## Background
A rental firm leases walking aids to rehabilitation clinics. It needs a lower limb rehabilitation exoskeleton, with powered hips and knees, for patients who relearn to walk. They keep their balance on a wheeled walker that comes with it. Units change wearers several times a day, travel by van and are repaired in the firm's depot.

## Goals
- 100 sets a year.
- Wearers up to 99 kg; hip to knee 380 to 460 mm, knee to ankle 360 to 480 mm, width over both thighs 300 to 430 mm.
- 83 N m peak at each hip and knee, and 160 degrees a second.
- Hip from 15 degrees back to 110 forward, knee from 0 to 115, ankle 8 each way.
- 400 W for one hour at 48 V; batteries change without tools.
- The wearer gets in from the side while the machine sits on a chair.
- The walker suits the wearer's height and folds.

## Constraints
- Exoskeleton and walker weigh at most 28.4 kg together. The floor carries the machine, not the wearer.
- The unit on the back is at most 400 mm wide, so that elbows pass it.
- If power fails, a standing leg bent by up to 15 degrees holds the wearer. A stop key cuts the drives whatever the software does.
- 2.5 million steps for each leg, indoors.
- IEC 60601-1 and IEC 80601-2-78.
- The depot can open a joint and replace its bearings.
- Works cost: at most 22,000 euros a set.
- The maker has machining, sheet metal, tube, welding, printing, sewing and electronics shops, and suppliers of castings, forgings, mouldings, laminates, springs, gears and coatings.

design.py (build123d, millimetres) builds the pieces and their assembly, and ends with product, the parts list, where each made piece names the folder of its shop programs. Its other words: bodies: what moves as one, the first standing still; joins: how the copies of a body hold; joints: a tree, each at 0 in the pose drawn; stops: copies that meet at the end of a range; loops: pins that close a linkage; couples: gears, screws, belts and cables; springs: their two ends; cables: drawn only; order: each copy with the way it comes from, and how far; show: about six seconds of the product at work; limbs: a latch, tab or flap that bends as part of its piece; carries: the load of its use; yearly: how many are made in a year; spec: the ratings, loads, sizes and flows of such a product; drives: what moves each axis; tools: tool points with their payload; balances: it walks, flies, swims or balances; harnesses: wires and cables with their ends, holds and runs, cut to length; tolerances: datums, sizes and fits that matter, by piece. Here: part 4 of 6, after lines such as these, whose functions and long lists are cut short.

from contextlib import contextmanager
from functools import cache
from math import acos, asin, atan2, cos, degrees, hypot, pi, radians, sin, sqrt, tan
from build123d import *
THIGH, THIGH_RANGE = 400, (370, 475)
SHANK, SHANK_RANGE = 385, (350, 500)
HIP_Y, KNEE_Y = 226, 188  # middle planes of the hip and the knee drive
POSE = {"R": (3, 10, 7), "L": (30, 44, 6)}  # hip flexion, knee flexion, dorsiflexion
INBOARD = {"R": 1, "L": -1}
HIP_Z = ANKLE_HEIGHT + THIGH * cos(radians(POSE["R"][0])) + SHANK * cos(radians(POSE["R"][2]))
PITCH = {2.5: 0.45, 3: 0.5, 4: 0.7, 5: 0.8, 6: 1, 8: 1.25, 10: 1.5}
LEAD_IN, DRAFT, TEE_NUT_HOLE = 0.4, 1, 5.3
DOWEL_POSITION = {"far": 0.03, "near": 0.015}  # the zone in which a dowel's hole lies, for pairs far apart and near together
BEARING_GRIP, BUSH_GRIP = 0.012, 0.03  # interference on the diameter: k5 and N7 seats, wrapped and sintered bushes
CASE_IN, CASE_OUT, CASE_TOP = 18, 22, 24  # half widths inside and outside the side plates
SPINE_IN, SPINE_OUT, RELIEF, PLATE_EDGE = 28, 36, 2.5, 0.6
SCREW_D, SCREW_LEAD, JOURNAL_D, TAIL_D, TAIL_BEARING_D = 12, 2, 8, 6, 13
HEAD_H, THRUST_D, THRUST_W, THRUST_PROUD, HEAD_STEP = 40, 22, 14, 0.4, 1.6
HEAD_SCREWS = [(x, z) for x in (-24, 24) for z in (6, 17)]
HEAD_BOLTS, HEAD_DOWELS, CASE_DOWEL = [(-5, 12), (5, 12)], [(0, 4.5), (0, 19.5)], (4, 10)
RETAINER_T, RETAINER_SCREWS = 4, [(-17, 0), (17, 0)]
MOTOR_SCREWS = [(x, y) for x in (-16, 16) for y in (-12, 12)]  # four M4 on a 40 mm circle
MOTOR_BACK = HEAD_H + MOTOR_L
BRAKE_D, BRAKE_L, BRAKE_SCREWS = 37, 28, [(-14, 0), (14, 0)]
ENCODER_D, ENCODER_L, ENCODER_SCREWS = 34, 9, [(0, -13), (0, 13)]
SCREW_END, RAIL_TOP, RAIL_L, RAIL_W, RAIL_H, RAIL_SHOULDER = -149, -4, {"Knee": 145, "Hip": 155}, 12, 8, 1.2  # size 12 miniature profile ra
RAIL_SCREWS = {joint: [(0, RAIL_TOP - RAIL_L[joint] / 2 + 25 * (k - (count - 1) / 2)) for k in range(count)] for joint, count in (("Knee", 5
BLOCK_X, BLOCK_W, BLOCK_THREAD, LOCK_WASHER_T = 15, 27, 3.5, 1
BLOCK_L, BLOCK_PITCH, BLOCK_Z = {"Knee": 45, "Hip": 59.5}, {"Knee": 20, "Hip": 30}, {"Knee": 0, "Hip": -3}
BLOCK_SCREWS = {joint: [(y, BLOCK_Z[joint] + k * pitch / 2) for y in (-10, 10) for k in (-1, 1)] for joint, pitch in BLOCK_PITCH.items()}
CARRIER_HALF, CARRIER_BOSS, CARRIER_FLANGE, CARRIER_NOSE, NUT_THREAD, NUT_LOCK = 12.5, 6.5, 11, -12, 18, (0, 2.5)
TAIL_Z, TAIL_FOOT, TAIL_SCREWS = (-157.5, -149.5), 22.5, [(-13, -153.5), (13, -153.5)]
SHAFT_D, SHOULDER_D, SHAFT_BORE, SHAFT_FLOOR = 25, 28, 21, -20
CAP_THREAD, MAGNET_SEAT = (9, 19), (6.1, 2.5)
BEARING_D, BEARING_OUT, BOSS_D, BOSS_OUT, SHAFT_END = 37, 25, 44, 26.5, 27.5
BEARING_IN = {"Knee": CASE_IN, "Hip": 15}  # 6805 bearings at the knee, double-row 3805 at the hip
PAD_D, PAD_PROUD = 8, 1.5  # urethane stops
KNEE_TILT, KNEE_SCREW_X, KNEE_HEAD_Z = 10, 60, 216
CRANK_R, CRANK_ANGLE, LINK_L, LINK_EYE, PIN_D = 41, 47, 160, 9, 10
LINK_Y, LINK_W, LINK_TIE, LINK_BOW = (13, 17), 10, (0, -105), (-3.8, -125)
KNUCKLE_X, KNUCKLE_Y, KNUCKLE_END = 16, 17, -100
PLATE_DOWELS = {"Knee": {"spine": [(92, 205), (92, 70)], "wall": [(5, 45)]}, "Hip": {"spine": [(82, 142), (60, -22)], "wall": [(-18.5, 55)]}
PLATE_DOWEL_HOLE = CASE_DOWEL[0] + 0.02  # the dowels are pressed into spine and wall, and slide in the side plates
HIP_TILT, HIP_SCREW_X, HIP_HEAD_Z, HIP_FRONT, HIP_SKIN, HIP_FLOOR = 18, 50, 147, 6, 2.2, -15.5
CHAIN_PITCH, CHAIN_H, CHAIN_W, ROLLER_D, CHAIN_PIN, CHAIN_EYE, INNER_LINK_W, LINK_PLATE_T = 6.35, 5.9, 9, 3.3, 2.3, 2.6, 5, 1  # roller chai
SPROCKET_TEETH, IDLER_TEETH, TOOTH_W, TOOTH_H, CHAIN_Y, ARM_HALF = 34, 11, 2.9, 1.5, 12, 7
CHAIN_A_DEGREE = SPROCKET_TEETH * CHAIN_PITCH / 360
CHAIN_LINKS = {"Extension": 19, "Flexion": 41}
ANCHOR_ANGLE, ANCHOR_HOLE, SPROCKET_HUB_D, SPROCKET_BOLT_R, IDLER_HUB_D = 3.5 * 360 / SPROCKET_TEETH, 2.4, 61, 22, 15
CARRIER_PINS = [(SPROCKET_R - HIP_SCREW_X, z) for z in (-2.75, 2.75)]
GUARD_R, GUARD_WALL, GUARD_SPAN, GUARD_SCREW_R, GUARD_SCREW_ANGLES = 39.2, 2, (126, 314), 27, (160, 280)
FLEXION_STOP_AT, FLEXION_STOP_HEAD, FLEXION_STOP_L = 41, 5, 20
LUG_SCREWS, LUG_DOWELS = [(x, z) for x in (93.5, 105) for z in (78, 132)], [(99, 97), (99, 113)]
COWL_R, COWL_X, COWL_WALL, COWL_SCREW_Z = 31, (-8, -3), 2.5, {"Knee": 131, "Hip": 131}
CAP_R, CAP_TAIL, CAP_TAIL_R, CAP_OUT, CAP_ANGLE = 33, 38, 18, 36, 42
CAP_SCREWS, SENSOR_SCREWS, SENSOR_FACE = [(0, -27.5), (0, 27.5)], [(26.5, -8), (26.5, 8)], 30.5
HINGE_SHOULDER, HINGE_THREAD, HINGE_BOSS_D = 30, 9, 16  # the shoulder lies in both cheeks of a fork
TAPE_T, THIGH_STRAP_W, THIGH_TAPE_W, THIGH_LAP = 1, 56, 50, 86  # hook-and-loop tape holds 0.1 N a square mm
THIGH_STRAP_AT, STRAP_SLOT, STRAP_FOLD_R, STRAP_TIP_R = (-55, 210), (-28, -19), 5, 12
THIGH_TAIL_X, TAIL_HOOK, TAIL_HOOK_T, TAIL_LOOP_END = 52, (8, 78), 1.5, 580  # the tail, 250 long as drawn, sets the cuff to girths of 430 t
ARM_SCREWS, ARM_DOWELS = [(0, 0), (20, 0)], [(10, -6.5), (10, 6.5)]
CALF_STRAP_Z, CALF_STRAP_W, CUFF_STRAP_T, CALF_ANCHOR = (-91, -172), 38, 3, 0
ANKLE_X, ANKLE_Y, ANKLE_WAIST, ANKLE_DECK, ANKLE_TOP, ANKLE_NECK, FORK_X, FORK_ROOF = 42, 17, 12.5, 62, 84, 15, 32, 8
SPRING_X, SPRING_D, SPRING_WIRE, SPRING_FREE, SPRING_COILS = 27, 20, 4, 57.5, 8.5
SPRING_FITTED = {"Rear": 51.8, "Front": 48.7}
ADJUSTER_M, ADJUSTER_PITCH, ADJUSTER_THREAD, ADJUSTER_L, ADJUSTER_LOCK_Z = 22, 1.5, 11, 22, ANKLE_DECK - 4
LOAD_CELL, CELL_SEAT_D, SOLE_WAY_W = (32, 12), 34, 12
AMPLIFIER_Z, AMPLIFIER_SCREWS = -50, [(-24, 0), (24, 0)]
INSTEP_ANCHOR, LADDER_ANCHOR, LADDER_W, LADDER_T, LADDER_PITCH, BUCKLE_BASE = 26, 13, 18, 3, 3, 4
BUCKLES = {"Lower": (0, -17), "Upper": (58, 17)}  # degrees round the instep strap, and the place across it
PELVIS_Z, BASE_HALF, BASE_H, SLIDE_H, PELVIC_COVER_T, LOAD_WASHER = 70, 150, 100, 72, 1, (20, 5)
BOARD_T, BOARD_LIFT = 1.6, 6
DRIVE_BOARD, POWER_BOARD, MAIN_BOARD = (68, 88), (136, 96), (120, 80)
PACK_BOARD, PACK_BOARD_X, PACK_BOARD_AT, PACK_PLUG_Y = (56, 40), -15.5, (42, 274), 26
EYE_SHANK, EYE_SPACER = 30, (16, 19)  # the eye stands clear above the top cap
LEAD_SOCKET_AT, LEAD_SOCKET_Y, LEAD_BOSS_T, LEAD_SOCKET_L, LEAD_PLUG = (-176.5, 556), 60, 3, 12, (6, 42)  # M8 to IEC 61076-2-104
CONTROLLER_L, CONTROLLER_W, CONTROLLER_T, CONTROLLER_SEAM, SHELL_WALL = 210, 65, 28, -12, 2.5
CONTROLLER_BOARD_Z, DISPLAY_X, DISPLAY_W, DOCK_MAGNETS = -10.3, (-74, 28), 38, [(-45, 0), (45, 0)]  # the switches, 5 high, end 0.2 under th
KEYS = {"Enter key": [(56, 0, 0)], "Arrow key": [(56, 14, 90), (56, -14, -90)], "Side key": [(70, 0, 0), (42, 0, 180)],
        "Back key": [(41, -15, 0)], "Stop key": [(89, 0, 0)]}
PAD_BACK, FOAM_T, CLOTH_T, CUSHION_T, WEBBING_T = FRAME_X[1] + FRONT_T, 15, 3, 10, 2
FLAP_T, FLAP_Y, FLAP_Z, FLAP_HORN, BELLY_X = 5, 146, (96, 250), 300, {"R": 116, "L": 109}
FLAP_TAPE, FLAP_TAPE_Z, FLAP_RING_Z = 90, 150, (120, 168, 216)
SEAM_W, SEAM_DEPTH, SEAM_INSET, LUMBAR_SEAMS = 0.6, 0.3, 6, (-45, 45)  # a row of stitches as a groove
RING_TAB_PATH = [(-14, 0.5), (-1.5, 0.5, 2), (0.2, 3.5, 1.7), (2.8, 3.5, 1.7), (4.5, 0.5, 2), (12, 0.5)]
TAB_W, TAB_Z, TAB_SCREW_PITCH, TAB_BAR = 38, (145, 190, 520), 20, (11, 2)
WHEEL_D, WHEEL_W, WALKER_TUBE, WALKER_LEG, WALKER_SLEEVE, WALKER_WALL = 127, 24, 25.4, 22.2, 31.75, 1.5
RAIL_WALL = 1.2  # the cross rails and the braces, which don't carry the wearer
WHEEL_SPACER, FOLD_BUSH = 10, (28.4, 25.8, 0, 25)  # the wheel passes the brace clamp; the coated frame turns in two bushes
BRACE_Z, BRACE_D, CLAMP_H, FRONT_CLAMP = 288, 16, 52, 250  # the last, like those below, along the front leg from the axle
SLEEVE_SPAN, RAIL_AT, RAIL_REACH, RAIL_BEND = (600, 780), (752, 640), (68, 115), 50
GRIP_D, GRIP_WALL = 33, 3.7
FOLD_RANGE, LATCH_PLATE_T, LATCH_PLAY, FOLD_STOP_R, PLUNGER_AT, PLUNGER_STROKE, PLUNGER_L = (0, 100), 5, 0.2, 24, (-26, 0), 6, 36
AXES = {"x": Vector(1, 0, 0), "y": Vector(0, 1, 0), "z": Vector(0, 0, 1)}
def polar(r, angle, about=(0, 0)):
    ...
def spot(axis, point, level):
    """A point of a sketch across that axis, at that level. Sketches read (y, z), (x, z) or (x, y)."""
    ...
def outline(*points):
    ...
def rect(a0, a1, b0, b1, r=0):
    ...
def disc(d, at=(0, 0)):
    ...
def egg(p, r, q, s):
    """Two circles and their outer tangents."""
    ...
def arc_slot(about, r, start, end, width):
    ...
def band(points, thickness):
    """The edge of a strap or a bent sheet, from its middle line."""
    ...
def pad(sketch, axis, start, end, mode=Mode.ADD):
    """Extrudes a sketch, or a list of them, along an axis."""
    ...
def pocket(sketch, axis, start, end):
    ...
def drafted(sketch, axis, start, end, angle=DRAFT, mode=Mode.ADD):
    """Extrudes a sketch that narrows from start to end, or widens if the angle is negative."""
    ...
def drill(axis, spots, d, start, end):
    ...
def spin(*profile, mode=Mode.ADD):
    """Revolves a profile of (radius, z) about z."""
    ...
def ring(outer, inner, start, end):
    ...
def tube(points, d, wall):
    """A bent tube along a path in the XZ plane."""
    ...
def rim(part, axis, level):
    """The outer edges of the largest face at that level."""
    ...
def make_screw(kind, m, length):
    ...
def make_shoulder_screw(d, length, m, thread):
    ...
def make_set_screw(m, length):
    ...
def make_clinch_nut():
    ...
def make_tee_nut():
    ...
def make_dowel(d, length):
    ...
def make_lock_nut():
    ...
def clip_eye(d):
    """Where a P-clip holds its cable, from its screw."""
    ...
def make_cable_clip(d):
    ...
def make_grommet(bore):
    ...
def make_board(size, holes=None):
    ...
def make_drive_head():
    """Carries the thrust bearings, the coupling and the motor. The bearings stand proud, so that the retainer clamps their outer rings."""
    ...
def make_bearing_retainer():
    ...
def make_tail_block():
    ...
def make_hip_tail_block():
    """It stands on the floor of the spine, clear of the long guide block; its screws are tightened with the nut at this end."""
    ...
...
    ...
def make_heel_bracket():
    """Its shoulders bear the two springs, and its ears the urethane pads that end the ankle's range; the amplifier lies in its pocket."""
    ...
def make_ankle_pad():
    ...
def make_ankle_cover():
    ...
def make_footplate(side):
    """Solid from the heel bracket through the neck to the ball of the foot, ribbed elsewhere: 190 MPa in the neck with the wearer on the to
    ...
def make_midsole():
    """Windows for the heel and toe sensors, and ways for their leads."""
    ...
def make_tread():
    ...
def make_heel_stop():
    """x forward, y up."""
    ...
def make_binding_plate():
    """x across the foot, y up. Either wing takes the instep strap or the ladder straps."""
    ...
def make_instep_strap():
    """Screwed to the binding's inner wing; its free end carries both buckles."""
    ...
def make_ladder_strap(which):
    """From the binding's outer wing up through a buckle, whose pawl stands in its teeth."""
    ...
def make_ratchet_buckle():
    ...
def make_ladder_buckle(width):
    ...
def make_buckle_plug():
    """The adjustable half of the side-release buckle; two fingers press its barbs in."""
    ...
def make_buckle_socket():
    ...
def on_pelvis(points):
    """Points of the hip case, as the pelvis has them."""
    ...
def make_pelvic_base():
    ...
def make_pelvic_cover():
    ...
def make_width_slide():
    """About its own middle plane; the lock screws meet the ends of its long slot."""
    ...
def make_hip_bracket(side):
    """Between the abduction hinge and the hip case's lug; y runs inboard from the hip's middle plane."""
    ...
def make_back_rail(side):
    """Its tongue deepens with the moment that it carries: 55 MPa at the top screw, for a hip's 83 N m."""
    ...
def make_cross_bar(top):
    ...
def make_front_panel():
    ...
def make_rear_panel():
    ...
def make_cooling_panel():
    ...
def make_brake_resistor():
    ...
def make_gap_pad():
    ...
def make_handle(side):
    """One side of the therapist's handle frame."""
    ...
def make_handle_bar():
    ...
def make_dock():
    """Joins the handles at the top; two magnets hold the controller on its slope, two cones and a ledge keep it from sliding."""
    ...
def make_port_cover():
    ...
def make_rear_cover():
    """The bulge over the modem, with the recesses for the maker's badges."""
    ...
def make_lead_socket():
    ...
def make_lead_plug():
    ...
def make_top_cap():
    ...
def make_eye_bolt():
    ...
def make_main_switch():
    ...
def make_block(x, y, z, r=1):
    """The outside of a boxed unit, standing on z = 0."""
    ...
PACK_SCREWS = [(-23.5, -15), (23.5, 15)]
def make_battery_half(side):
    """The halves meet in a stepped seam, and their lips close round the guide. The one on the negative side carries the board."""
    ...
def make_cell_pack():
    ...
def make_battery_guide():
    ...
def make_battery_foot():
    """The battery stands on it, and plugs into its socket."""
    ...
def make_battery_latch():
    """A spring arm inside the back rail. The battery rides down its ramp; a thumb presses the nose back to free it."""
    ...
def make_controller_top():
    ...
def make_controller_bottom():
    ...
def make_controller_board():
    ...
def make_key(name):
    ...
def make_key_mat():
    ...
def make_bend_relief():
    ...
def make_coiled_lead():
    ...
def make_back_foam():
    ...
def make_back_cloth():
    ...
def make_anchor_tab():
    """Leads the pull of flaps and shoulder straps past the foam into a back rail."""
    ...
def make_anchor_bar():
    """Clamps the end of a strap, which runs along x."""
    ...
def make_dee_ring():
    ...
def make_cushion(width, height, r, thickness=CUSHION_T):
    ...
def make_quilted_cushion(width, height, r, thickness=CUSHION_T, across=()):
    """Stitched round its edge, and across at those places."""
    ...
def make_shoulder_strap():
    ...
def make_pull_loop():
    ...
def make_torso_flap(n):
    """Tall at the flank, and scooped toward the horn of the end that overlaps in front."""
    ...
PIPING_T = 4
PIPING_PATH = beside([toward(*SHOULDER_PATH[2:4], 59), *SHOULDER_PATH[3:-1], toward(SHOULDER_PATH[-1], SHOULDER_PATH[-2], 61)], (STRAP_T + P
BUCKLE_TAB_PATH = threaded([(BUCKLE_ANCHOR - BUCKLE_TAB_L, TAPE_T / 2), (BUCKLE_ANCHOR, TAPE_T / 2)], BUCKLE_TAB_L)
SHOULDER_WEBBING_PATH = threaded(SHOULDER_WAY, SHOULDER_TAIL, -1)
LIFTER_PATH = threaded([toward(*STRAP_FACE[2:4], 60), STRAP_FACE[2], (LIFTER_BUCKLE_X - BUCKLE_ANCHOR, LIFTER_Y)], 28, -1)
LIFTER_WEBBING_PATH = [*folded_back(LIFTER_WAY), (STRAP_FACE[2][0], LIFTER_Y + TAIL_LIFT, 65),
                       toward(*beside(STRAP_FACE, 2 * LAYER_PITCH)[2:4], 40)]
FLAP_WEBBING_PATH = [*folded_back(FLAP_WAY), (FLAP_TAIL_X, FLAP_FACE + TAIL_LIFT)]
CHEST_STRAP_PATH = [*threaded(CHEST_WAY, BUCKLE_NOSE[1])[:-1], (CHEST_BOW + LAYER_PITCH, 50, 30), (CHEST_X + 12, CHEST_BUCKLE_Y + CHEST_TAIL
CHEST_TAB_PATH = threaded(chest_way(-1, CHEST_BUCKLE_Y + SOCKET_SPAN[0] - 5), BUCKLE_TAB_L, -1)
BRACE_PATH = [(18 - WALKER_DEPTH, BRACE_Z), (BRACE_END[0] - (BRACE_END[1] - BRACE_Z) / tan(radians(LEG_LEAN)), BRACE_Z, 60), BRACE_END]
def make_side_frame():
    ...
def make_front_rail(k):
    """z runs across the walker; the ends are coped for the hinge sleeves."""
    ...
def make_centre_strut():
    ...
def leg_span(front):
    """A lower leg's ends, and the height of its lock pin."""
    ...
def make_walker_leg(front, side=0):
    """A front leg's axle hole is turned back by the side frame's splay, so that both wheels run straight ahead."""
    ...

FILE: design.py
CLAMP_SCREW, CLAMP_GAP, CLAMP_WALL = (24, 16.5), 0.4, 3


def clamp_body(inset=0):
    with BuildPart() as part:
        drafted(rect(inset - 22, 48 - inset, inset - CLAMP_H / 2, CLAMP_H / 2 - inset, 8 - inset), "y", CLAMP_GAP, 18 - inset, 2)
        fillet(rim(part, "y", 18 - inset), 6.5 - inset)
        drafted(disc(9 + 2 * inset, CLAMP_SCREW), "y", CLAMP_GAP if inset else 4, 19, -DRAFT, Mode.SUBTRACT)
    return part.part


def make_brace_clamp():
    """One of two like halves, with saddles for the leg and the brace."""
    x, z = CLAMP_SCREW
    with BuildPart() as part:
        add(clamp_body())
        add(clamp_body(CLAMP_WALL), mode=Mode.SUBTRACT)
        for web in (rect(x - 0.8, x + 0.8, 2 - CLAMP_H / 2, z - 6), disc(7.6, (x, -z))):
            drafted(web, "y", CLAMP_GAP, 16, -0.6)
        drill("z", [(0, 0)], WALKER_TUBE, -CLAMP_H, CLAMP_H)
        drill("x", [(0, 0)], BRACE_D, 17.5, 50)
        drill("y", [(x, z)], 4.5, 0, 4)
        drafted(disc(3.5, (x, -z)), "y", CLAMP_GAP, 15.5, 0.6, Mode.SUBTRACT)
    return part.part


FOLD_STOP = polar(FOLD_STOP_R, FOLD_RANGE[1] / 2)


def make_latch_plate(upper):
    """The lower one, on the sleeve, has the plunger's hole and the slot that ends the fold; the upper one turns with the side frame."""
    h = LATCH_PLATE_T / 2
    with BuildPart() as part:
        pad(egg((0, 0), FOLD_STOP_R + 7, PLUNGER_AT, 9.5) - disc(WALKER_TUBE + 0.2 if upper else FOLD_BUSH[0] + 0.6), "z", -h, h)
        if upper:
            drill("z", [PLUNGER_AT], 10, -h, h)  # M10 x 1
            drill("z", [FOLD_STOP], 5, -h, h)
        else:
            drill("z", [PLUNGER_AT], 6.2, -h, h)
            pocket(arc_slot((0, 0), FOLD_STOP_R, 0.3 - FOLD_RANGE[1] / 2, FOLD_RANGE[1] / 2 - 0.3, 6.4), "z", -h, h)
    return part.part


def make_plunger_body():
    with BuildPart() as part:
        spin((3.03, 0), (5, 0), (5, LATCH_PLATE_T), (6.5, LATCH_PLATE_T), (6.5, PLUNGER_L), (2.53, PLUNGER_L), (2.53, 12 + PLUNGER_STROKE),
             (4.03, 12 + PLUNGER_STROKE), (4.03, 8), (3.03, 8))
    return part.part


def make_plunger_pin():
    tip = -LATCH_PLATE_T - LATCH_PLAY
    with BuildPart() as part:
        spin((0, tip), (2.5, tip), (3, tip + 0.5), (3, 8), (4, 8), (4, 12), (2.5, 12), (2.5, PLUNGER_L + 7.5), (0, PLUNGER_L + 7.5))
    return part.part


def make_latch_lever():
    """A finger under it lifts the plunger."""
    with BuildPart() as part:
        pad(disc(13), "z", 0, 11)
        pad(band([(0, 5), (-32, 5, 14), (-44, 21, 10), (-64, 21)], 6), "y", -10, 10)
        drill("z", [(0, 0)], 6, 0, 9)
    return part.part


def make_latch_collar():
    """Ribbed; it clips on the side frame, over the latch plate's weld."""
    r = WALKER_TUBE / 2
    ribs = [p for z in (8, 17, 26) for p in ((19, z), (17.5, z + 1), (17.5, z + 3), (19, z + 4))]
    with BuildPart() as part:
        spin((r, 4), (r + 4, 0), (19, 0), *ribs, (19, 40), (17, 43), (r, 43))
        pocket(rect(-20, 0, 0.8 - r, r - 0.8), "z", 0, 43)
    return part.part


def make_leg_plug():
    """Shuts a front leg, and backs its wall under the axle's nut."""
    r, low = WALKER_LEG / 2, leg_span(True)[0]
    with BuildPart() as part:
        spin((0, low - 3), (r, low - 3, 2), (r, low), (r - WALKER_WALL - 0.1, low), (r - WALKER_WALL - 0.1, 11), (r - WALKER_WALL - 1, 12), (0, 12))
        drill("y", [(0, 0)], 8.4, -r, r)
    return part.part


def make_wheel():
    r, h = WHEEL_D / 2, WHEEL_W / 2
    with BuildPart() as part:
        spin((r - 17, -h), (r, -h, 9), (r, h, 9), (r - 17, h))
        pad(disc(30), "z", -h, h)
        pad([Rot(0, 0, 18 + 72 * k) * outline((10, -8), (r - 15, -5), (r - 15, 5), (10, 8)) for k in range(5)], "z", -7, 7)
        drill("z", [(0, 0)], 10.2, -h, h)
    return part.part


def make_leg_tip():
    with BuildPart() as part:
        spin((0, 0), (21, 0, 4), (21, 16, 6), (15, 44, 20), (15, 58), (WALKER_LEG / 2 - 0.3, 58), (WALKER_LEG / 2 - 0.3, 12), (0, 12))
    return part.part


# ================================================================ parts list
AL7075, AL6061, AL5052, STEEL = "aluminium 7075-T6", "aluminium 6061-T6", "aluminium 5052-H32", "alloy steel 42CrMo4"
ANODISED, POWDER, NYLON, CLOTH, RUBBER = "#1d1d20 anodised", "#18181a paint", "#252528 plastic", "#1a1a1d fabric", "black rubber"
MAKERS, PIECES, TOLERANCES = {}, {}, {}


def made(name, material, finish, maker, *sizes, **more):
    MAKERS[name] = (maker, sizes)
    PIECES[name] = {"folder": name.lower().replace(" ", "_"), "material": material, "finish": finish, **more}


def bought(name, what, maker, *sizes, **more):
    MAKERS[name] = (maker, sizes)
    PIECES[name] = {"bought": what, **more}


@cache
def piece(name):
    maker, sizes = MAKERS[name]
    return maker(*sizes)


def threads(axis, spots, d, start, end, pitch=None, male=False):
    return [{"male": male, "d": d, "pitch": pitch or PITCH[d], "from": spot(axis, p, start), "to": spot(axis, p, end)} for p in spots]


def dowelled(name, axis, spots, level, apart, d=CASE_DOWEL[0]):
    """Two round dowels go in only if their holes lie true; the level is one inside the holes."""
    features = TOLERANCES.setdefault(name, {"general": "ISO 2768-mK", "features": []})["features"]
    features += [{"at": spot(axis, p, level), "d": d, "size": "H7", "position": DOWEL_POSITION[apart]} for p in spots]


def bearing(name, what, bore, split, outside, width, **more):
    bought(name + " inner ring", what, ring, split, bore, 0, width, **more)
    bought(name + " outer ring", what, ring, outside, split + 0.2, 0, width, **more)


# linear units
made("Drive head", AL7075, ANODISED, make_drive_head)
made("Bearing retainer", STEEL, "blackened steel", make_bearing_retainer)
made("Tail block", AL7075, "aluminium", make_tail_block)
made("Hip tail block", AL7075, "aluminium", make_hip_tail_block)
made("Joint shaft", STEEL, "blackened steel", make_joint_shaft)
made("Shaft cap", AL7075, "aluminium", make_shaft_cap)
made("Stop pad", "TPU", "#c88a2a plastic", ring, PAD_D, 0, 0.2 - CASE_IN, CASE_IN - 0.2)
made("Sensor cap", "PA12", NYLON, make_sensor_cap)
made("Pivot cap", "PA12", "#1d1d20 plastic", make_pivot_cap)
SENSOR_BOARD, SENSOR_MIDDLE = (50, 24), 17
made("Angle sensor board", "FR4", "green", make_board, SENSOR_BOARD, [(x - SENSOR_MIDDLE, y) for x, y in SENSOR_SCREWS])
SCREW_UNIT = "ball screw 12 x 2 with M18 x 1 nut, 6 kN static"
GUIDES = {"Knee": ("Guide", "miniature linear guide MGN12H, rail 145"),
          "Hip": ("Hip guide", "miniature linear guide MLL12 with extra-long block, 78 N m static in pitch, rail 155")}  # the chains' couple is 40 N m at peak
MOTOR_UNIT = "brushless servo motor 48 V 200 W, 0.42 N m rated, 0.95 N m peak, 4000 rpm"
BRAKE_UNIT, ENCODER_UNIT = "spring-applied brake 48 V 6 W, 1 N m", "incremental encoder 5 V, 1024 lines with index"
bought("Ball screw", SCREW_UNIT, make_ball_screw, material="steel", finish="steel", grams=135,
       threads=threads("z", [(0, 0)], JOURNAL_D, 20, THRUST_W - 1, 1, True))
bought("Ball nut", SCREW_UNIT, make_ball_nut, material="steel", finish="steel", grams=35, threads=threads("z", [(0, 0)], NUT_THREAD, CARRIER_BOSS, -2, 1, True))
bought("Screw locknut", "precision locknut M8 x 1", ring, 12.5, JOURNAL_D, THRUST_W, THRUST_W + 5.5, material="steel", finish="blackened steel", grams=3,
       threads=threads("z", [(0, 0)], JOURNAL_D, THRUST_W, THRUST_W + 5.5, 1))
for joint, (guide, unit) in GUIDES.items():
    bought(f"{guide} rail", unit, make_guide_rail, joint, material="steel", finish="steel", grams=round(0.65 * RAIL_L[joint]))
    bought(f"{guide} block", unit, make_guide_block, joint, material="steel", finish="steel", grams=round(1.2 * BLOCK_L[joint]),
           threads=threads("x", BLOCK_SCREWS[joint], 3, BLOCK_X, BLOCK_X + BLOCK_THREAD))
bought("Lock washer", "ribbed lock washer 3.2 x 6 x 1", ring, 6, 3.2, 0, LOCK_WASHER_T, material="steel", finish="blackened steel", grams=0.2)
bought("Coupling", "disc coupling with clamp hubs 19 x 17, bores 6 and 8", make_coupling, material="aluminium", finish="aluminium", grams=11)
bought("Motor stator", MOTOR_UNIT, make_motor_stator, material="steel", finish="black paint", grams=400,
       threads=threads("z", MOTOR_SCREWS, 4, HEAD_H, HEAD_H + 8) + threads("z", BRAKE_SCREWS + ENCODER_SCREWS, 3, MOTOR_BACK, MOTOR_BACK - 6))
bought("Motor rotor", MOTOR_UNIT, make_motor_rotor, BRAKE_L + 6.5, material="steel", finish="steel", grams=140)
bought("Brake body", BRAKE_UNIT, make_brake_body, material="steel", finish="zinc steel", grams=160,
       threads=threads("z", ENCODER_SCREWS, 3, BRAKE_L, BRAKE_L - 6))
bought("Brake disc", BRAKE_UNIT, ring, 21, JOURNAL_D, 3, 8, material="steel", finish="steel", grams=10)
bought("Encoder body", ENCODER_UNIT, make_encoder_body, material="plastic", finish="black plastic", grams=15)
bought("Encoder wheel", ENCODER_UNIT, ring, 17, JOURNAL_D, 2, 7, material="aluminium", finish="aluminium", grams=2)
bearing("Thrust bearing", "angular contact ball bearing 708, 8 x 22 x 7", JOURNAL_D, 13, THRUST_D, THRUST_W / 2, material="steel", finish="steel", grams=6)
bearing("Tail bearing", "BEARING 686", TAIL_D, 8.2, TAIL_BEARING_D, 5)
bearing("Joint bearing", "BEARING 6805", SHAFT_D, 28.8, BEARING_D, BEARING_OUT - CASE_IN)
bearing("Hip bearing", "double-row angular contact ball bearing 3805-2RS, 25 x 37 x 10, 5.6 kN static", SHAFT_D, 28.8, BEARING_D,
        BEARING_OUT - BEARING_IN["Hip"], material="steel", finish="steel", grams=17)
bought("Sensor magnet", "encoder magnet 6 x 3, NdFeB N35H, diametrically magnetised", ring, 6, 0, 0, 3, material="steel", finish="steel", grams=0.6)
bought("Sensor spacer", "nylon spacer 6 x 3.2 x 8.5", ring, 6, 3.2, 0, 8.5, material="PA6", finish="white plastic", grams=0.2)
bought("Link bush", "steel-backed PTFE bush 10 x 12 x 4", ring, 12 + BUSH_GRIP, PIN_D + 0.04, -2, 2, material="bronze", finish="bronze", grams=1)
bought("Link spacer", "threaded steel spacer M3, 6 x 26", ring, 6, 3, -LINK_Y[0], LINK_Y[0], material="steel", finish="zinc steel", grams=4,
       threads=threads("z", [(0, 0)], 3, -LINK_Y[0], LINK_Y[0]))

for joint in ("Hip", "Knee"):
    made(f"{joint} carrier", STEEL, "blackened steel", make_carrier, joint, threads=threads("z", [(0, 0)], NUT_THREAD, CARRIER_BOSS, -CARRIER_BOSS, 1))

# cases, links and feet; the hip cases are turned half round, so their y runs the other way
made("Hip spine", AL7075, ANODISED, make_hip_spine)
made("Hip wall", AL7075, ANODISED, make_hip_wall)
made("Knee spine", AL7075, ANODISED, make_knee_spine)
made("Knee wall", AL7075, ANODISED, make_knee_wall)
for n, s in INBOARD.items():
    made(f"Hip inner plate {n}", AL7075, ANODISED, make_hip_plate, True, -s)
    made(f"Hip outer plate {n}", AL7075, ANODISED, make_hip_plate, False, s)
    made(f"Knee inner plate {n}", AL7075, ANODISED, make_knee_plate, False, s)
    made(f"Knee outer plate {n}", AL7075, ANODISED, make_knee_plate, True, -s)
    made(f"Hip inner cowl {n}", "PA12", NYLON, make_cowl, "Hip", True, -s)
    made(f"Hip outer cowl {n}", "PA12", NYLON, make_cowl, "Hip", False, s)
    made(f"Knee inner cowl {n}", "PA12", NYLON, make_cowl, "Knee", False, s)
    made(f"Knee outer cowl {n}", "PA12", NYLON, make_cowl, "Knee", True, -s)
    made(f"Cable guide {n}", "PA12", "#34363b plastic", make_cable_guide, -s)
    made(f"Hip bracket {n}", AL7075, ANODISED, make_hip_bracket, s)
    made(f"Hip arm {n}", AL7075, ANODISED, make_hip_arm, s)
    made(f"Thigh yoke {n}", AL7075, ANODISED, make_thigh_yoke, s)
    made(f"Thigh support {n}", AL6061, ANODISED, make_thigh_support, s)
    made(f"Thigh pad {n}", "fabric", CLOTH, make_thigh_pad, s)
    made(f"Footplate {n}", AL7075, ANODISED, make_footplate, s)
    made(f"Back rail {n}", AL7075, ANODISED, make_back_rail, -s)
    made(f"Handle {n}", AL6061, POWDER, make_handle, -s)
    made(f"Torso flap {n}", "fabric", "#22252a fabric", make_torso_flap, n)
made("Hip sprocket", AL7075, ANODISED, make_hip_sprocket)
made("Idler", STEEL, "blackened steel", make_idler)
made("Idler axle", STEEL, "blackened steel", make_idler_axle)
made("Tensioner axle", STEEL, "blackened steel", make_tensioner_axle)
made("Tensioner sector", STEEL, "blackened steel", make_tensioner_sector)
made("Pulley guard", "PA12", NYLON, make_pulley_guard)
for chain, links in CHAIN_LINKS.items():
    bought(f"{chain} chain end", f"roller chain 25H, 5.8 kN, {links} links with press-fit connecting links, pre-stretched and matched in pairs",
           make_chain_link, material="steel", finish="steel")
bought("Link cover plate", "press-fit cover plate of a 25H connecting link", make_cover_plate, material="steel", finish="steel")
bought("Flexion stop", "stop screw M8 x 20 with urethane face and locking patch", make_flexion_stop, material="steel", finish="blackened steel", grams=10,
       threads=threads("z", [(0, 0)], 8, 0, -FLEXION_STOP_L, male=True))
bought("Cowl buffer", "domed urethane buffer 11 x 5, 95 Shore A", make_cowl_buffer, material="TPU", finish=RUBBER, grams=0.5)
made("Knee link", STEEL, "blackened steel", make_knee_link)
made("Knee crank", AL7075, ANODISED, make_knee_crank)
made("Thigh tube", AL7075, "#55565a anodised", make_thigh_tube)
made("Thigh clamp", AL7075, ANODISED, make_thigh_clamp)
made("Thigh strap", "fabric", CLOTH, make_strap, THIGH_STRAP_PATH, CUFF_STRAP_T, THIGH_STRAP_W, (STRAP_TIP_R, STRAP_TIP_R))
made("Tail loop tape", "fabric", CLOTH, make_strap, TAIL_TAPES["loop"], TAPE_T, THIGH_TAPE_W)
made("Tail hook tape", "fabric", CLOTH, make_strap, TAIL_TAPES["hook"], TAIL_HOOK_T, THIGH_TAPE_W)
made("Shank sleeve", AL7075, ANODISED, make_shank_sleeve)
made("Shank clamp", AL7075, ANODISED, make_shank_clamp)
made("Shank rod", AL7075, ANODISED, make_shank_rod)
made("Cuff arm", AL7075, ANODISED, make_cuff_arm)
made("Shin shell", AL5052, POWDER, make_shin_shell)
made("Shin doubler", AL5052, "aluminium", make_shin_doubler)
made("Cuff seat", AL6061, ANODISED, make_cuff_seat)
made("Shin pad", "fabric", CLOTH, make_shin_pad)
made("Calf strap", "fabric", CLOTH, make_calf_strap)
for kind in ("loop", "hook"):
    made(f"Thigh {kind} tape", "fabric", CLOTH, make_strap, THIGH_TAPES[kind], TAPE_T, THIGH_TAPE_W)
    made(f"Calf {kind} tape", "fabric", CLOTH, make_strap, CALF_TAPES[kind], TAPE_T, CALF_STRAP_W)
    made(f"Flap {kind} tape", "fabric", CLOTH, make_cushion, FLAP_TAPE, FLAP_TAPE, 10, TAPE_T)
bought("T-nut", "flanged binding nut M4, barrel 5 x 4", make_tee_nut, material="stainless steel", finish="stainless steel", grams=1,
       threads=threads("z", [(0, 0)], 4, 4, -1))
made("Ankle body", AL7075, ANODISED, make_ankle_body, threads=threads("z", SPRING_SPOTS, ADJUSTER_M, ANKLE_DECK, ANKLE_DECK - 18, ADJUSTER_PITCH))
made("Spring adjuster", AL7075, "aluminium", make_spring_adjuster, threads=threads("z", [(0, 0)], ADJUSTER_M, ADJUSTER_THREAD, 0, ADJUSTER_PITCH, True))
bought("Adjuster lock", "set screw M3 x 4 with brass tip", make_set_screw, 3, 4, material="steel", finish="blackened steel", grams=0.2,
       threads=threads("z", [(0, 0)], 3, 0, -3.5, male=True))
for which, length in SPRING_FITTED.items():
    made(f"{which} ankle spring", "spring steel", "steel", ring, SPRING_D, SPRING_D - 2 * SPRING_WIRE, 0, length)
made("Ankle pad", "TPU", "#c88a2a plastic", make_ankle_pad)
made("Heel bracket", AL7075, ANODISED, make_heel_bracket)
made("Ankle cover", "PA12", NYLON, make_ankle_cover)
AMPLIFIER_BOARD = (58, 38)
made("Foot amplifier board", "FR4", "green", make_board, AMPLIFIER_BOARD, AMPLIFIER_SCREWS)
made("Midsole", "foam", "#6e1c1c rubber", make_midsole)
made("Tread", "rubber", RUBBER, make_tread)
made("Heel stop", AL5052, ANODISED, make_heel_stop)
made("Binding plate", AL5052, ANODISED, make_binding_plate)
made("Instep strap", "fabric", CLOTH, make_instep_strap)
for which, length in zip(BUCKLES, (90, 145)):
    bought(f"{which} ladder strap", f"toothed ladder strap {LADDER_W} x {length} for ratchet buckles", make_ladder_strap, which, material="TPU",
           finish="#c4c6c8 plastic", grams=0.06 * length)
bought("Ratchet buckle", "ratchet buckle for bindings, 26 mm", make_ratchet_buckle, material="aluminium", finish="aluminium", grams=24,
       threads=threads("z", [(0, 0)], 4, 0, 4))
bought("Load sensor", "flat load cell 32 x 12, 2 kN, 1 kilohm bridge", ring, LOAD_CELL[0], 0, 0, LOAD_CELL[1], material="stainless steel",
       finish="stainless steel", grams=22)
bought("Hinge bush", "steel-backed PTFE bush 10 x 12 x 12", ring, 12 + BUSH_GRIP, PIN_D, -6, 6, material="bronze", finish="bronze", grams=3)
bought("Hinge screw", f"low-head shoulder screw 10 x {HINGE_SHOULDER}, M8", make_shoulder_screw, PIN_D, HINGE_SHOULDER, 8, HINGE_THREAD, material="stainless steel",
       finish="stainless steel", grams=27, threads=threads("z", [(0, 0)], 8, -HINGE_SHOULDER, -HINGE_SHOULDER - HINGE_THREAD, male=True))
bought("Lock pin", "ball-lock pin 6 x 35 with pull ring", make_lock_pin, material="stainless steel", finish="stainless steel", grams=20)

# pelvis and backpack
made("Pelvic base", AL7075, ANODISED, make_pelvic_base)
made("Pelvic cover", AL5052, POWDER, make_pelvic_cover)
made("Width slide", AL7075, ANODISED, make_width_slide)
bought("Load washer", "hardened thick washer 8.4 x 20 x 5", ring, LOAD_WASHER[0], 8.4, 0, LOAD_WASHER[1], material="steel", finish="blackened steel", grams=10)
bought("Abduction bush", "sintered bronze bush 12 x 16 x 15", ring, 16 + BUSH_GRIP, 12, -7.5, 7.5, material="bronze", finish="bronze", grams=9)
bought("Abduction screw", "low-head shoulder screw 12 x 20, M10", make_shoulder_screw, 12, 20, 10, 16, material="steel", finish="blackened steel", grams=35,
       threads=threads("z", [(0, 0)], 10, -20, -36, male=True))
made("Top bar", AL6061, ANODISED, make_cross_bar, True)
made("Bottom bar", AL6061, ANODISED, make_cross_bar, False)
made("Front panel", AL5052, POWDER, make_front_panel)
made("Rear panel", AL5052, POWDER, make_rear_panel)
made("Cooling panel", AL6061, ANODISED, make_cooling_panel)
made("Gap pad", "silicone", "grey rubber", make_gap_pad)
made("Handle bar", AL6061, POWDER, make_handle_bar)
made("Controller dock", "PA12", NYLON, make_dock)
made("Rear cover", "PA12", "#2c2e33 plastic", make_rear_cover)
made("Port cover", "PA12", "#2c2e33 plastic", make_port_cover)
made("Top cap", "PA12", NYLON, make_top_cap)
made("Servo drive board", "FR4", "green", make_board, DRIVE_BOARD)
made("Power board", "FR4", "green", make_board, POWER_BOARD)
made("Main board", "FR4", "green", make_board, MAIN_BOARD)
MODEM = (56, 40, 10)
bought("Modem", "cellular modem with antenna, 5 V 2 W, serial", make_block, *MODEM, material="plastic", finish="grey plastic", grams=25)
bought("Bus terminator", "CAN terminator 120 ohm 0.25 W, sleeved, with leads", make_block, 16, 6, 4, material="plastic", finish="black plastic", grams=1)
bought("Brake resistor", "aluminium-housed resistor 6.8 ohm 50 W, 1250 J in 5 s, with thermal fuse 110 C 10 A in series and AWG18 leads", make_brake_resistor,
       material="aluminium", finish="aluminium", grams=33)  # sitting down gives it 350 J
bought("Main switch", "latching push button 16 mm, 60 V 2 A", make_main_switch, material="plastic", finish="black plastic", grams=10,
       threads=threads("z", [(0, 0)], 16, 0, -12, 1, True))
bought("Switch nut", "panel nut M16 x 1", ring, 20, 16, -6, -3, material="brass", finish="zinc steel", grams=3, threads=threads("z", [(0, 0)], 16, -3, -6, 1))
bought("Hanging eye", f"eye bolt M6 x {EYE_SHANK}", make_eye_bolt, material="steel", finish="blackened steel", grams=26,
       threads=threads("z", [(0, 0)], 6, 0, -EYE_SHANK, male=True))
bought("Eye spacer", "aluminium spacer 16 x 6.4 x 19", ring, EYE_SPACER[0], 6.4, 0, EYE_SPACER[1], material="aluminium", finish=ANODISED, grams=9)
bought("Standoff", "STANDOFF M3x8", ring, 4.2, 3, 0, 8)
bought("Clinch nut", "CLINCH M3", make_clinch_nut)
TRUNK_D, THIGH_LEAD_D, BRANCH_D = 10.5, 8, 7
bought("Grommet", f"slit rubber grommet 18 x {TRUNK_D} x 10", make_grommet, TRUNK_D, material="rubber", finish=RUBBER, grams=3)
for d in (TRUNK_D, THIGH_LEAD_D, BRANCH_D):
    bought(f"Cable clip {d} mm", f"nylon P-clip {d} mm", make_cable_clip, d, material="PA6", finish="black plastic", grams=1)
bought("Insert M5", "INSERT M5x8", ring, 6, 5, -8, 0)

# batteries and hand controller
made("Battery case", "ABS", "#2f343c plastic", make_battery_half, -1)
made("Battery lid", "ABS", "#2f343c plastic", make_battery_half, 1)
made("Pack protection board", "FR4", "green", make_board, PACK_BOARD, PACK_SCREWS)
made("Battery guide", AL6061, ANODISED, make_battery_guide)
made("Battery foot", "PA12", NYLON, make_battery_foot)
made("Battery latch", "PA12", NYLON, make_battery_latch)
bought("Cell pack", "protected lithium-ion pack 13S2P 18650, 48 V 5 Ah, with thermistor and 20 A BMS: balancing, and charge and discharge cut-off "
       "on each group's voltage, on current and on heat", make_cell_pack, material="steel", finish="#2a5ca8 plastic", grams=1230)
bought("Pack plug", "blade battery connector, 2 poles 60 V 30 A, pack half with AWG16 leads", make_block, 26, 12, 10, material="PBT",
       finish="black plastic", grams=8)
bought("Pack socket", "blade battery connector, 2 poles 60 V 30 A, floating dock half with AWG16 leads", make_block, 26, 12, 10, material="PBT",
       finish="black plastic", grams=8)
made("Controller top", "PA12", "#3a3a3d plastic", make_controller_top)
made("Controller bottom", "PA12", "#3a3a3d plastic", make_controller_bottom)
made("Controller board", "FR4", "green", make_controller_board)
made("Key mat", "rubber EPDM", "grey rubber", make_key_mat)
for name, colour in zip(KEYS, ("#1f9d63", "#9a9d9c", "#e09a45", "#9a9d9c", "#e6d51e")):
    made(name, "resin", colour + " plastic", make_key, name)
bought("Display", "monochrome LCD module 100 x 36, 3.3 V", make_block, 100, 36, -SHELL_WALL - CONTROLLER_BOARD_Z - BOARD_T - 0.2, material="plastic",
       finish="#b5d1b4 plastic", grams=30)
bought("Dock magnet", "MAGNET 12x3", ring, 12, 0, 0, 3)
bought("Bend relief", "ribbed bend relief for a 4 mm cable", make_bend_relief, material="rubber", finish=RUBBER, grams=3)
bought("Coiled lead", "coiled cord 6 x 0.14, PUR, with straight tails", make_coiled_lead, material="rubber", finish=RUBBER, grams=35)
bought("Lead plug", "M8 cable connector, 6 poles, crimp contacts and sleeve", make_lead_plug, material="PBT", finish="black plastic", grams=8,
       threads=threads("z", [(0, 0)], 8, LEAD_PLUG[0], LEAD_SOCKET_L, 1))
bought("Lead socket", "M8 panel connector, 6 poles, rear mounting, with AWG26 leads", make_lead_socket, material="brass", finish="zinc steel", grams=6,
       threads=threads("z", [(0, 0)], 8, LEAD_SOCKET_L, 0, 1, True))
bought("Lead socket nut", "panel nut M8 x 1", ring, 11.5, 8, LEAD_BOSS_T, LEAD_BOSS_T + 2.5, material="brass", finish="zinc steel", grams=1,
       threads=threads("z", [(0, 0)], 8, LEAD_BOSS_T, LEAD_BOSS_T + 2.5, 1))

made("Back foam", "foam", "#1a1a1d foam", make_back_foam)
made("Anchor tab", "fabric", CLOTH, make_anchor_tab)
made("Anchor bar", "stainless steel 304", "stainless steel", make_anchor_bar)
made("Back cloth", "fabric", CLOTH, make_back_cloth)
made("Back cushion", "fabric", CLOTH, make_quilted_cushion, 54, 220, 18)
made("Lumbar cushion", "fabric", CLOTH, make_quilted_cushion, 236, 78, 16, CUSHION_T, LUMBAR_SEAMS)
made("Lower pad", "fabric", CLOTH, make_quilted_cushion, 270, 100, 42, FLAP_T)
made("Pull loop", "fabric", CLOTH, make_pull_loop)
made("Shoulder strap", "fabric", CLOTH, make_shoulder_strap)
made("Strap piping", "fabric", "#b3202f fabric", make_strap, PIPING_PATH, PIPING_T, 7)
made("Shoulder webbing", "fabric", CLOTH, make_strap, SHOULDER_WEBBING_PATH, TAPE_T, 25)
made("Load lifter", "fabric", CLOTH, make_strap, LIFTER_PATH, TAPE_T, 25)
made("Lifter webbing", "fabric", CLOTH, make_strap, LIFTER_WEBBING_PATH, TAPE_T, 25)
made("Strap keeper", "fabric", CLOTH, make_cushion, 16, 34, 2, WEBBING_T)
bought("D-ring", "welded D-ring for 25 mm webbing", make_dee_ring, material="steel", finish="zinc steel", grams=5)
made("Ring tab", "fabric", CLOTH, make_strap, RING_TAB_PATH, TAPE_T, 24)
made("Chest strap", "fabric", CLOTH, make_strap, CHEST_STRAP_PATH, TAPE_T, 25)
made("Chest tab", "fabric", CLOTH, make_strap, CHEST_TAB_PATH, TAPE_T, 25)
made("Flap webbing", "fabric", CLOTH, make_strap, FLAP_WEBBING_PATH, TAPE_T, 50)
for half, maker in (("plug", make_buckle_plug), ("socket", make_buckle_socket)):
    bought(f"Chest buckle {half}", f"side-release buckle for 25 mm webbing, {half} half", maker, material="acetal", finish="black plastic", grams=5)
for width in (25, 50):
    made(f"Buckle tab {width} mm", "fabric", CLOTH, make_strap, BUCKLE_TAB_PATH, TAPE_T, width)
    bought(f"Buckle {width} mm", f"ladder-lock buckle for {width} mm webbing", make_ladder_buckle, width, material="acetal",
           finish="black plastic", grams=width / 5)

# walker
made("Walker side frame", AL6061, POWDER, make_side_frame)
made("Walker upper rail", AL6061, POWDER, make_front_rail, 0)
made("Walker lower rail", AL6061, POWDER, make_front_rail, 1)
made("Walker strut", AL6061, POWDER, make_centre_strut)
made("Walker sleeve", AL6061, POWDER, ring, WALKER_SLEEVE, WALKER_SLEEVE - 2 * WALKER_WALL, *SLEEVE_SPAN)
made("Walker latch plate", AL6061, POWDER, make_latch_plate, False)
made("Walker plunger plate", AL6061, POWDER, make_latch_plate, True, threads=threads("z", [PLUNGER_AT], 10, LATCH_PLATE_T / 2, -LATCH_PLATE_T / 2, 1))
made("Walker bush", "PA12", NYLON, ring, *FOLD_BUSH)
made("Walker collar", "PA12", NYLON, make_latch_collar)
made("Walker lever", "PA12", NYLON, make_latch_lever)
made("Walker leg plug", "PA12", NYLON, make_leg_plug)
PLUNGER_UNIT = "spring index plunger M10 x 1, hardened pin 6, stroke 6, stem M5"
bought("Plunger body", PLUNGER_UNIT, make_plunger_body, material="steel", finish="blackened steel", grams=18,
       threads=threads("z", [(0, 0)], 10, LATCH_PLATE_T, 0, 1, True))
bought("Plunger pin", PLUNGER_UNIT, make_plunger_pin, material="steel", finish="blackened steel", grams=9,
       threads=threads("z", [(0, 0)], 5, PLUNGER_L, PLUNGER_L + 7.5, male=True))
bought("Fold stop", "low-head shoulder screw 6 x 6, M5", make_shoulder_screw, 6, 6, 5, 5, material="steel", finish="blackened steel", grams=4,
       threads=threads("z", [(0, 0)], 5, -6, -11, male=True))
for n, s in INBOARD.items():
    made(f"Walker front leg {n}", AL6061, ANODISED, make_walker_leg, True, -s)
made("Walker rear leg", AL6061, ANODISED, make_walker_leg, False)
made("Walker brace", AL6061, POWDER, tube, BRACE_PATH, BRACE_D, RAIL_WALL)
made("Walker clamp", "PA6", NYLON, make_brace_clamp)
made("Walker grip", "TPE", RUBBER, ring, GRIP_D, GRIP_D - 2 * GRIP_WALL, -52, 52)
bought("Walker wheel", "walker wheel 127 x 24", make_wheel, material="PP", finish="black plastic", grams=130)
bought("Walker tip", "rubber tip for a 22.2 mm tube", make_leg_tip, material="rubber", finish=RUBBER, grams=40)
bought("Axle sleeve", "steel spacer 10 x 8.2 x 25", ring, 10, 8.2, 0, WHEEL_W + 1, material="steel", finish="zinc steel", grams=5)
bought("Wheel spacer", f"aluminium spacer 16 x 8.2 x {WHEEL_SPACER}", ring, 16, 8.2, -WHEEL_SPACER, 0, material="aluminium", finish="aluminium", grams=4)
bought("Axle nut", "ISO7040 M8", make_lock_nut)
bought("Leg pin", "ball detent pin 6.4 x 30", make_dowel, 6.4, 30, material="steel", finish="zinc steel", grams=7)

# dowel holes
for joint, inward in (("Hip", -1), ("Knee", 1)):
    dowelled(f"{joint} spine", "y", PLATE_DOWELS[joint]["spine"], 0, "far")
    for n, s in INBOARD.items():
        for which, side in (("inner", inward * s), ("outer", -inward * s)):
            dowelled(f"{joint} {which} plate {n}", "y", PLATE_DOWELS[joint]["spine"], side * (CASE_IN + 2), "far", PLATE_DOWEL_HOLE)
dowelled("Drive head", "x", HEAD_DOWELS, SPINE_IN - 2, "near")
dowelled("Cuff arm", "y", ARM_DOWELS, -KNUCKLE_Y - 2, "near")
for n, s in INBOARD.items():
    dowelled(f"Hip bracket {n}", "y", on_pelvis(LUG_DOWELS), s * (ARM_HALF + 2), "near", 5)
    dowelled("Knee crank", "y", on_crank(ARM_DOWELS), s * (KNUCKLE_Y - 2), "near")

# ================================================================ putting it together
PLACES, BODIES, JOINS, STEPS = {}, {"torso": []}, [], [[]]
JOINTS, STOPS, LOOPS, COUPLES, SPRINGS, CHAINS, DRIVES, CUFFS, LIMBS, HARNESSES = [], [], [], [], [], [], [], [], [], []
X, Y, Z = AXES.values()
PELVIS = Pos(0, 0, HIP_Z)


def at(frame, *point):
    return (frame * Pos(*point)).position


def along(frame, direction):
    return at(frame, direction) - frame.position


def facing(frame, point, z, x=None):
    """A place in a frame, with the piece's z that way."""
    return frame * Location(Plane(point, x_dir=x or (Y if abs(z.X) > 0.9 else X), z_dir=z))


def place(name, body, *places):
    """Copies of a piece on a body; gives their names."""
    there = PLACES.setdefault(name, [])
    names = [f"{name}-{len(there) + k + 1}" for k in range(len(places))]
    there += places
    BODIES.setdefault(body, []).extend(names)
    return names


def step(names, way=None, travel=40, **more):
    STEPS[-1].append({"put": names, **({"from": way, "travel": travel} if way else {}), **more})


def put(name, body, where, way=None, travel=40, join=None, **more):
    """One copy in a step of its own; join: (kind, copies that it is joined to)."""
    copy, = place(name, body, where)
    step([copy], way, travel, **more)
    JOINS.extend([copy, other, join[0]] for other in (join[1:] if join else ()))
    return copy


@contextmanager
def bench(name):
    STEPS.append([])
    yield
    steps = STEPS.pop()
    STEPS[-1].append({"group": name, "steps": steps})


@contextmanager
def aside(name, way=None, travel=40, **more):
    with bench(name):
        yield
    step(["@" + name], way, travel, **more)

def screws(kind, m, length, body, frame, axis, spots, face, side, travel=None, **more):
    """Screws that bear on a face which looks to that side along the axis. Those in metal get threadlocker, but for the therapist's settings."""
    standard = {"Cap": "ISO4762 M", "Button": "ISO7380 M", "Countersunk": "ISO10642 M", "Tapping": "TAPPING "}[kind]
    name = f"{kind} screw {'' if kind == 'Tapping' else 'M'}{m}x{length}"
    bought(name, f"{standard}{m}x{length}", make_screw, kind, m, length, finish="blackened steel")
    names = place(name, body, *[facing(frame, spot(axis, p, face), AXES[axis] * side) for p in spots])
    step(names, along(frame, AXES[axis] * side), travel or length + 2, **more)
    return names


def dowel(d, length, body, frame, start, way, into):
    bought(f"Dowel {d}x{length}", f"ISO2338 {d}x{length}", make_dowel, d, length)
    return put(f"Dowel {d}x{length}", body, facing(frame, start, way), along(frame, way), length + 2, ("press", into))


def dowels(d, length, body, frame, axis, spots, start, side, into):
    """Dowels that are driven in from that side."""
    bought(f"Dowel {d}x{length}", f"ISO2338 {d}x{length}", make_dowel, d, length)
    names = place(f"Dowel {d}x{length}", body, *[facing(frame, spot(axis, p, start), AXES[axis] * side) for p in spots])
    step(names, along(frame, AXES[axis] * side), length + 4)
    JOINS.extend([name, into, "press"] for name in names)


def fit_bearing(name, housing, outer_body, inner_body, where, way):
    (outer,), (inner,) = place(name + " outer ring", outer_body, where), place(name + " inner ring", inner_body, where)
    step([outer, inner], way, 20)
    JOINS.append([outer, housing, "press"])
    return inner


def hinge(name, on, moves, frame, axis, span=None, now=0, kind="hinge", **more):
    JOINTS.append({"name": name, "type": kind, "on": on, "moves": moves, "at": frame.position, "axis": along(frame, axis),
                   **({"range": [v - now for v in span]} if span else {}), **more})


def slide(*sizes, **more):
    hinge(*sizes, kind="slide", **more)


def stops(first, second):
    """Both ends of the last joint."""
    STOPS.extend({"joint": JOINTS[-1]["name"], "at": v, "between": [first, second]} for v in JOINTS[-1]["range"])


def clip(d, body, frame, axis, point, face, side, eye):
    """A P-clip with its screw; gives the hold that it makes."""
    where = facing(frame, spot(axis, point, face), AXES[axis] * side, eye)
    copy = put(f"Cable clip {d} mm", body, where, along(where, Z), 15)
    screws("Button", 3, 6, body, where, "z", [(0, 0)], 2, 1)
    return {"by": copy, "at": at(where, *clip_eye(d)), "along": along(where, Y)}


def anchor(body, frame, length, plate=0):
    """An anchor bar on a strap's end, with its screws; they go into T-nuts if that lies on a thin plate, whose back is so far below."""
    if plate:
        step(place("T-nut", body, *[frame * Pos(*p, -plate) for p in anchor_holes(0)]), along(frame, -Z), 8)
    put("Anchor bar", body, frame, along(frame, Z), 8)
    screws("Button", 4, length, body, frame, "z", anchor_holes(0), TAB_BAR[1], 1)


def cuff_strap(limb, body, where, plate):
    """Loop tape on the plate, hook tape on the strap's free end."""
    put(f"{limb} loop tape", body, where, join=("glue", plate), in_place="wound")
    hook = put(f"{limb} hook tape", body, where, in_place="wound")
    return put(f"{limb} strap", body, where, join=("sew", hook), in_place="wound")


def knee_nut_z(flexion):
    x, z = polar(CRANK_R, CRANK_ANGLE - flexion)
    return z + sqrt(LINK_L ** 2 - (KNEE_SCREW_X - x) ** 2)


def hip_nut_z(flexion):
    """The carrier hangs on what of the extension chain isn't wound on the sprocket."""
    return CHAIN_LINKS["Extension"] * CHAIN_PITCH - CHAIN_A_DEGREE * (90 + flexion - HIP_TILT - ANCHOR_ANGLE) - CARRIER_PINS[0][1]


class Leg:

    def __init__(self, n):
        self.n, self.s = n, INBOARD[n]
        self.flexion, self.bend, self.lift = POSE[n]
        self.hip = PELVIS * Pos(0, -self.s * HIP_Y, 0)
        self.thigh = self.hip * Rot(0, -self.flexion, 0)
        self.knee = self.thigh * Pos(0, self.s * (HIP_Y - KNEE_Y), -THIGH)
        self.shank = self.knee * Rot(0, self.bend, 0)
        self.ankle = self.shank * Pos(0, 0, -SHANK)
        self.foot = self.ankle * Rot(0, -self.lift, 0)
        self.case = {"Hip": self.hip * Rot(0, -HIP_TILT, 0) * Rot(0, 0, 180), "Knee": self.knee * Rot(0, KNEE_TILT, 0)}
        self.unit = {joint: frame * Pos(spot("y", on_unit(joint, [(0, 0)])[0], 0)) for joint, frame in self.case.items()}
        self.turn = Rot(0, 0, 90 - 90 * self.s)  # for pieces that both legs share
        self.flip = Rot(90 - 90 * self.s, 0, 0)
        self.raised = {f"hip {n}": 60 - self.flexion, f"knee {n}": 60 - self.bend}  # it is fitted to the wearer with the foot off the floor
        self.copies, self.holds = {}, {}


def linear_unit(leg, joint, nut_z):
    """Spine, guide, carrier, screw and motor; gives the carrier's frame."""
    j, unit = joint.lower(), leg.unit[joint]
    case, rotor, nut = f"{j} case {leg.n}", f"{j} rotor {leg.n}", f"{j} nut {leg.n}"
    height = nut_z - on_unit(joint, [(0, 0)])[0][1]
    carried, inward, up = unit * Pos(0, 0, height), along(unit, -X), along(unit, Z)
    spine, guide, block_z = put(f"{joint} spine", case, leg.case[joint]), GUIDES[joint][0], height + BLOCK_Z[joint]
    step(place(f"{guide} rail", case, unit) + place(f"{guide} block", nut, carried), inward, 20)
    covered = [p for p in RAIL_SCREWS[joint] if abs(p[1] - block_z) < BLOCK_L[joint] / 2 + 3]
    screws("Cap", 3, 8, case, unit, "x", [p for p in RAIL_SCREWS[joint] if p not in covered], SPINE_IN - 3.5, -1)
    for p in covered:
        shift = p[1] - block_z + (BLOCK_L[joint] / 2 + 4) * (-1 if p[1] > -80 else 1)
        screws("Cap", 3, 8, case, unit, "x", [p], SPINE_IN - 3.5, -1, aside={BODIES[nut][0]: up * shift})
    put(f"{joint} carrier", nut, carried, inward, 20)
    step(place("Lock washer", nut, *[facing(carried, spot("x", p, CARRIER_FLANGE), -X) for p in BLOCK_SCREWS[joint]]), inward, 10)
    screws("Button", 3, 8, nut, carried, "x", BLOCK_SCREWS[joint], CARRIER_FLANGE - LOCK_WASHER_T, -1)
    tail = put("Tail block" if joint == "Knee" else "Hip tail block", case, unit, along(unit, Y), 40)
    if joint == "Knee":  # these screws are tightened last, with the nut at that end
        screws("Cap", 3, 10, case, unit, "x", TAIL_SCREWS, TAIL_FOOT, -1)
    rings = [fit_bearing("Tail bearing", tail, case, rotor, unit * Pos(0, 0, TAIL_Z[1] - 5.5), up)]
    with aside(f"{j} motor and screw {leg.n}", up, 200):
        head = put("Drive head", case, unit)
        rings += [fit_bearing("Thrust bearing", head, case, rotor, unit * Pos(0, 0, z), -up) for z in (THRUST_W / 2, 0)]
        put("Bearing retainer", case, unit, -up, 10)
        screws("Countersunk", 4, 12, case, unit, "z", RETAINER_SCREWS, -RETAINER_T, -1)
        (screw,), (ball_nut,) = place("Ball screw", rotor, unit), place("Ball nut", nut, carried)
        step([screw, ball_nut], -up, 35)
        put("Screw locknut", rotor, unit, up, 30)
        coupling = put("Coupling", rotor, unit, up, 25, ("clamp", screw))
        (stator,), (shaft,) = place("Motor stator", case, unit), place("Motor rotor", rotor, unit)
        step([stator, shaft], up, 15)
        screws("Cap", 4, 25, case, unit, "z", MOTOR_SCREWS, 21, -1)
        back = unit * Pos(0, 0, MOTOR_BACK)
        brake = place("Brake body", case, back) + place("Brake disc", rotor, back)
        step(brake, up, 40)
        screws("Cap", 3, 25, case, back, "z", BRAKE_SCREWS, 20.5, 1)
        JOINS.append([brake[1], shaft, "press"])
        leg.copies[f"{joint} brake"], back = brake[0], back * Pos(0, 0, BRAKE_L)
        encoder = place("Encoder body", case, back) + place("Encoder wheel", rotor, back)
        step(encoder, up, 12)
        screws("Cap", 3, 8, case, back, "z", ENCODER_SCREWS, 3.5, 1)
    dowels(*CASE_DOWEL, case, unit, "x", HEAD_DOWELS, SPINE_IN - CASE_DOWEL[1] / 2, 1, spine)
    screws("Countersunk", 4, 16, case, unit, "x", HEAD_BOLTS, SPINE_OUT, 1)
    put("Adjuster lock", nut, facing(carried, spot("x", NUT_LOCK, -NUT_THREAD / 2 - 4), -X), inward, 6)
    JOINS.extend([[coupling, shaft, "clamp"], [encoder[1], shaft, "press"], *[[inner, screw, "press"] for inner in rings]])
    leg.copies |= {f"{joint} spine": spine, f"{joint} motor": stator, f"{joint} encoder": encoder[0]}
    hinge(f"{j} screw {leg.n}", case, rotor, unit, Z)
    COUPLES.append({"follows": f"{j} screw {leg.n}", "drive": f"{j} stroke {leg.n}", "ratio": -360 / SCREW_LEAD, "between": [screw, ball_nut], "unit": True})
    # 0.42 and 0.95 N m at the motor, 85% through screw and chains or links; the hip's ratio is 108 throughout.
    # The knee's rating holds from 19 to 97 degrees, where it lifts the wearer. Its crank gives, at 0, 10, 20, 55, 110 and 130 degrees,
    # 55, 72, 86, 105, 72 and 50 N m at peak.
    rated, peak, speed = {"Hip": (38, 87, 195), "Knee": (37, 84, 184)}[joint]
    DRIVES.append({"joint": f"{j} {leg.n}", "by": [stator, shaft], "rated": rated, "peak": peak, "speed": speed, "brake": True})
    return carried


def fit_plate(leg, joint, which, side, output, fittings=None):
    """A side plate with its bearing, on its dowels."""
    frame, case = leg.case[joint], f"{joint.lower()} case {leg.n}"
    out, kind = along(frame, Y * side), "Hip bearing" if joint == "Hip" else "Joint bearing"
    for wall, spots in PLATE_DOWELS[joint].items():
        dowels(*CASE_DOWEL, case, frame, "y", spots, side * (CASE_OUT - 0.2 - CASE_DOWEL[1]), side, leg.copies[f"{joint} {wall}"])
    with aside(f"{joint.lower()} {which} side {leg.n}", out, 20):
        plate = put(f"{joint} {which} plate {leg.n}", case, frame)
        fit_bearing(kind, plate, case, output, facing(frame, (0, side * BEARING_IN[joint], 0), Y * side), -out)
        if fittings:
            fittings(leg, side)
    screws("Button", 3, 10, case, frame, "y", PLATE_SCREWS[joint], side * CASE_OUT, side)
    screws("Countersunk", 4, 12, case, leg.unit[joint], "y", HEAD_SCREWS, side * CASE_OUT, side)


def fit_pivot(leg, joint, output):
    """Shaft, end cap, magnet and angle sensor."""
    case, side = f"{joint.lower()} case {leg.n}", -leg.s
    pivot = facing(leg.case[joint], (0, 0, 0), Y * side, spot("y", polar(1, CAP_ANGLE), 0))
    out = along(pivot, Z)
    put("Joint shaft", output, pivot, -out, 60)
    cap = put("Shaft cap", output, pivot, out, 20)
    screws("Countersunk", 5, 45, output, pivot, "z", [(0, 0)], -SHAFT_END, -1)
    put("Sensor magnet", output, pivot * Pos(0, 0, SHAFT_END - MAGNET_SEAT[1]), out, 5, ("glue", cap))
    step(place("Sensor spacer", case, *[pivot * Pos(x, y, CASE_OUT) for x, y in SENSOR_SCREWS]), out, 10)
    leg.copies[f"{joint} sensor"] = put("Angle sensor board", case, pivot * Pos(SENSOR_MIDDLE, 0, SENSOR_FACE + BOARD_T) * Rot(180, 0, 0), out, 10)
    screws("Button", 3, 14, case, pivot, "z", SENSOR_SCREWS, SENSOR_FACE + BOARD_T, 1)
    leg.case[joint + " pivot"] = pivot


def fit_covers(leg, joint):
    case, unit, side = f"{joint.lower()} case {leg.n}", leg.unit[joint], -leg.s
    pivot, halves = leg.case[joint + " pivot"], ("outer", "inner") if joint == "Knee" else ("inner", "outer")
    put("Sensor cap", case, pivot, along(pivot, Z), 15)
    screws("Button", 3, 12, case, pivot, "z", CAP_SCREWS, CASE_OUT + 8, 1, 25)
    put("Pivot cap", case, pivot * Rot(180, 0, 0), along(pivot, -Z), 8)
    screws("Button", 3, 6, case, pivot, "z", CAP_SCREWS, -CASE_OUT - 2, -1)
    for which, way in zip(halves, (side, -side)):
        put(f"{joint} {which} cowl {leg.n}", case, unit, along(unit, Y * way), 26)
        screws("Button", 3, 12, case, unit, "y", lip_screws(joint), way * (CASE_OUT + COWL_WALL), way, 36)
    screws("Tapping", 2.9, 9.5, case, unit, "y", [cowl_screw(joint)], -side * 3, -side, 45)


def fit_stop(leg, joint, stop):
    frame = leg.case[joint]
    put("Stop pad", f"{joint.lower()} case {leg.n}", facing(frame, spot("y", stop[0], 0), Y), along(frame, Y), 40)


def pulley_guard(leg, side):
    frame, case = leg.case["Hip"], f"hip case {leg.n}"
    put("Pulley guard", case, facing(frame, (0, 0, 0), Y * side, spot("y", polar(1, sum(GUARD_SPAN) / 2), 0)), along(frame, Y * -side), 10)
    screws("Countersunk", 3, 6, case, frame, "y", GUARD_SCREWS, side * BEARING_IN["Hip"], -side)
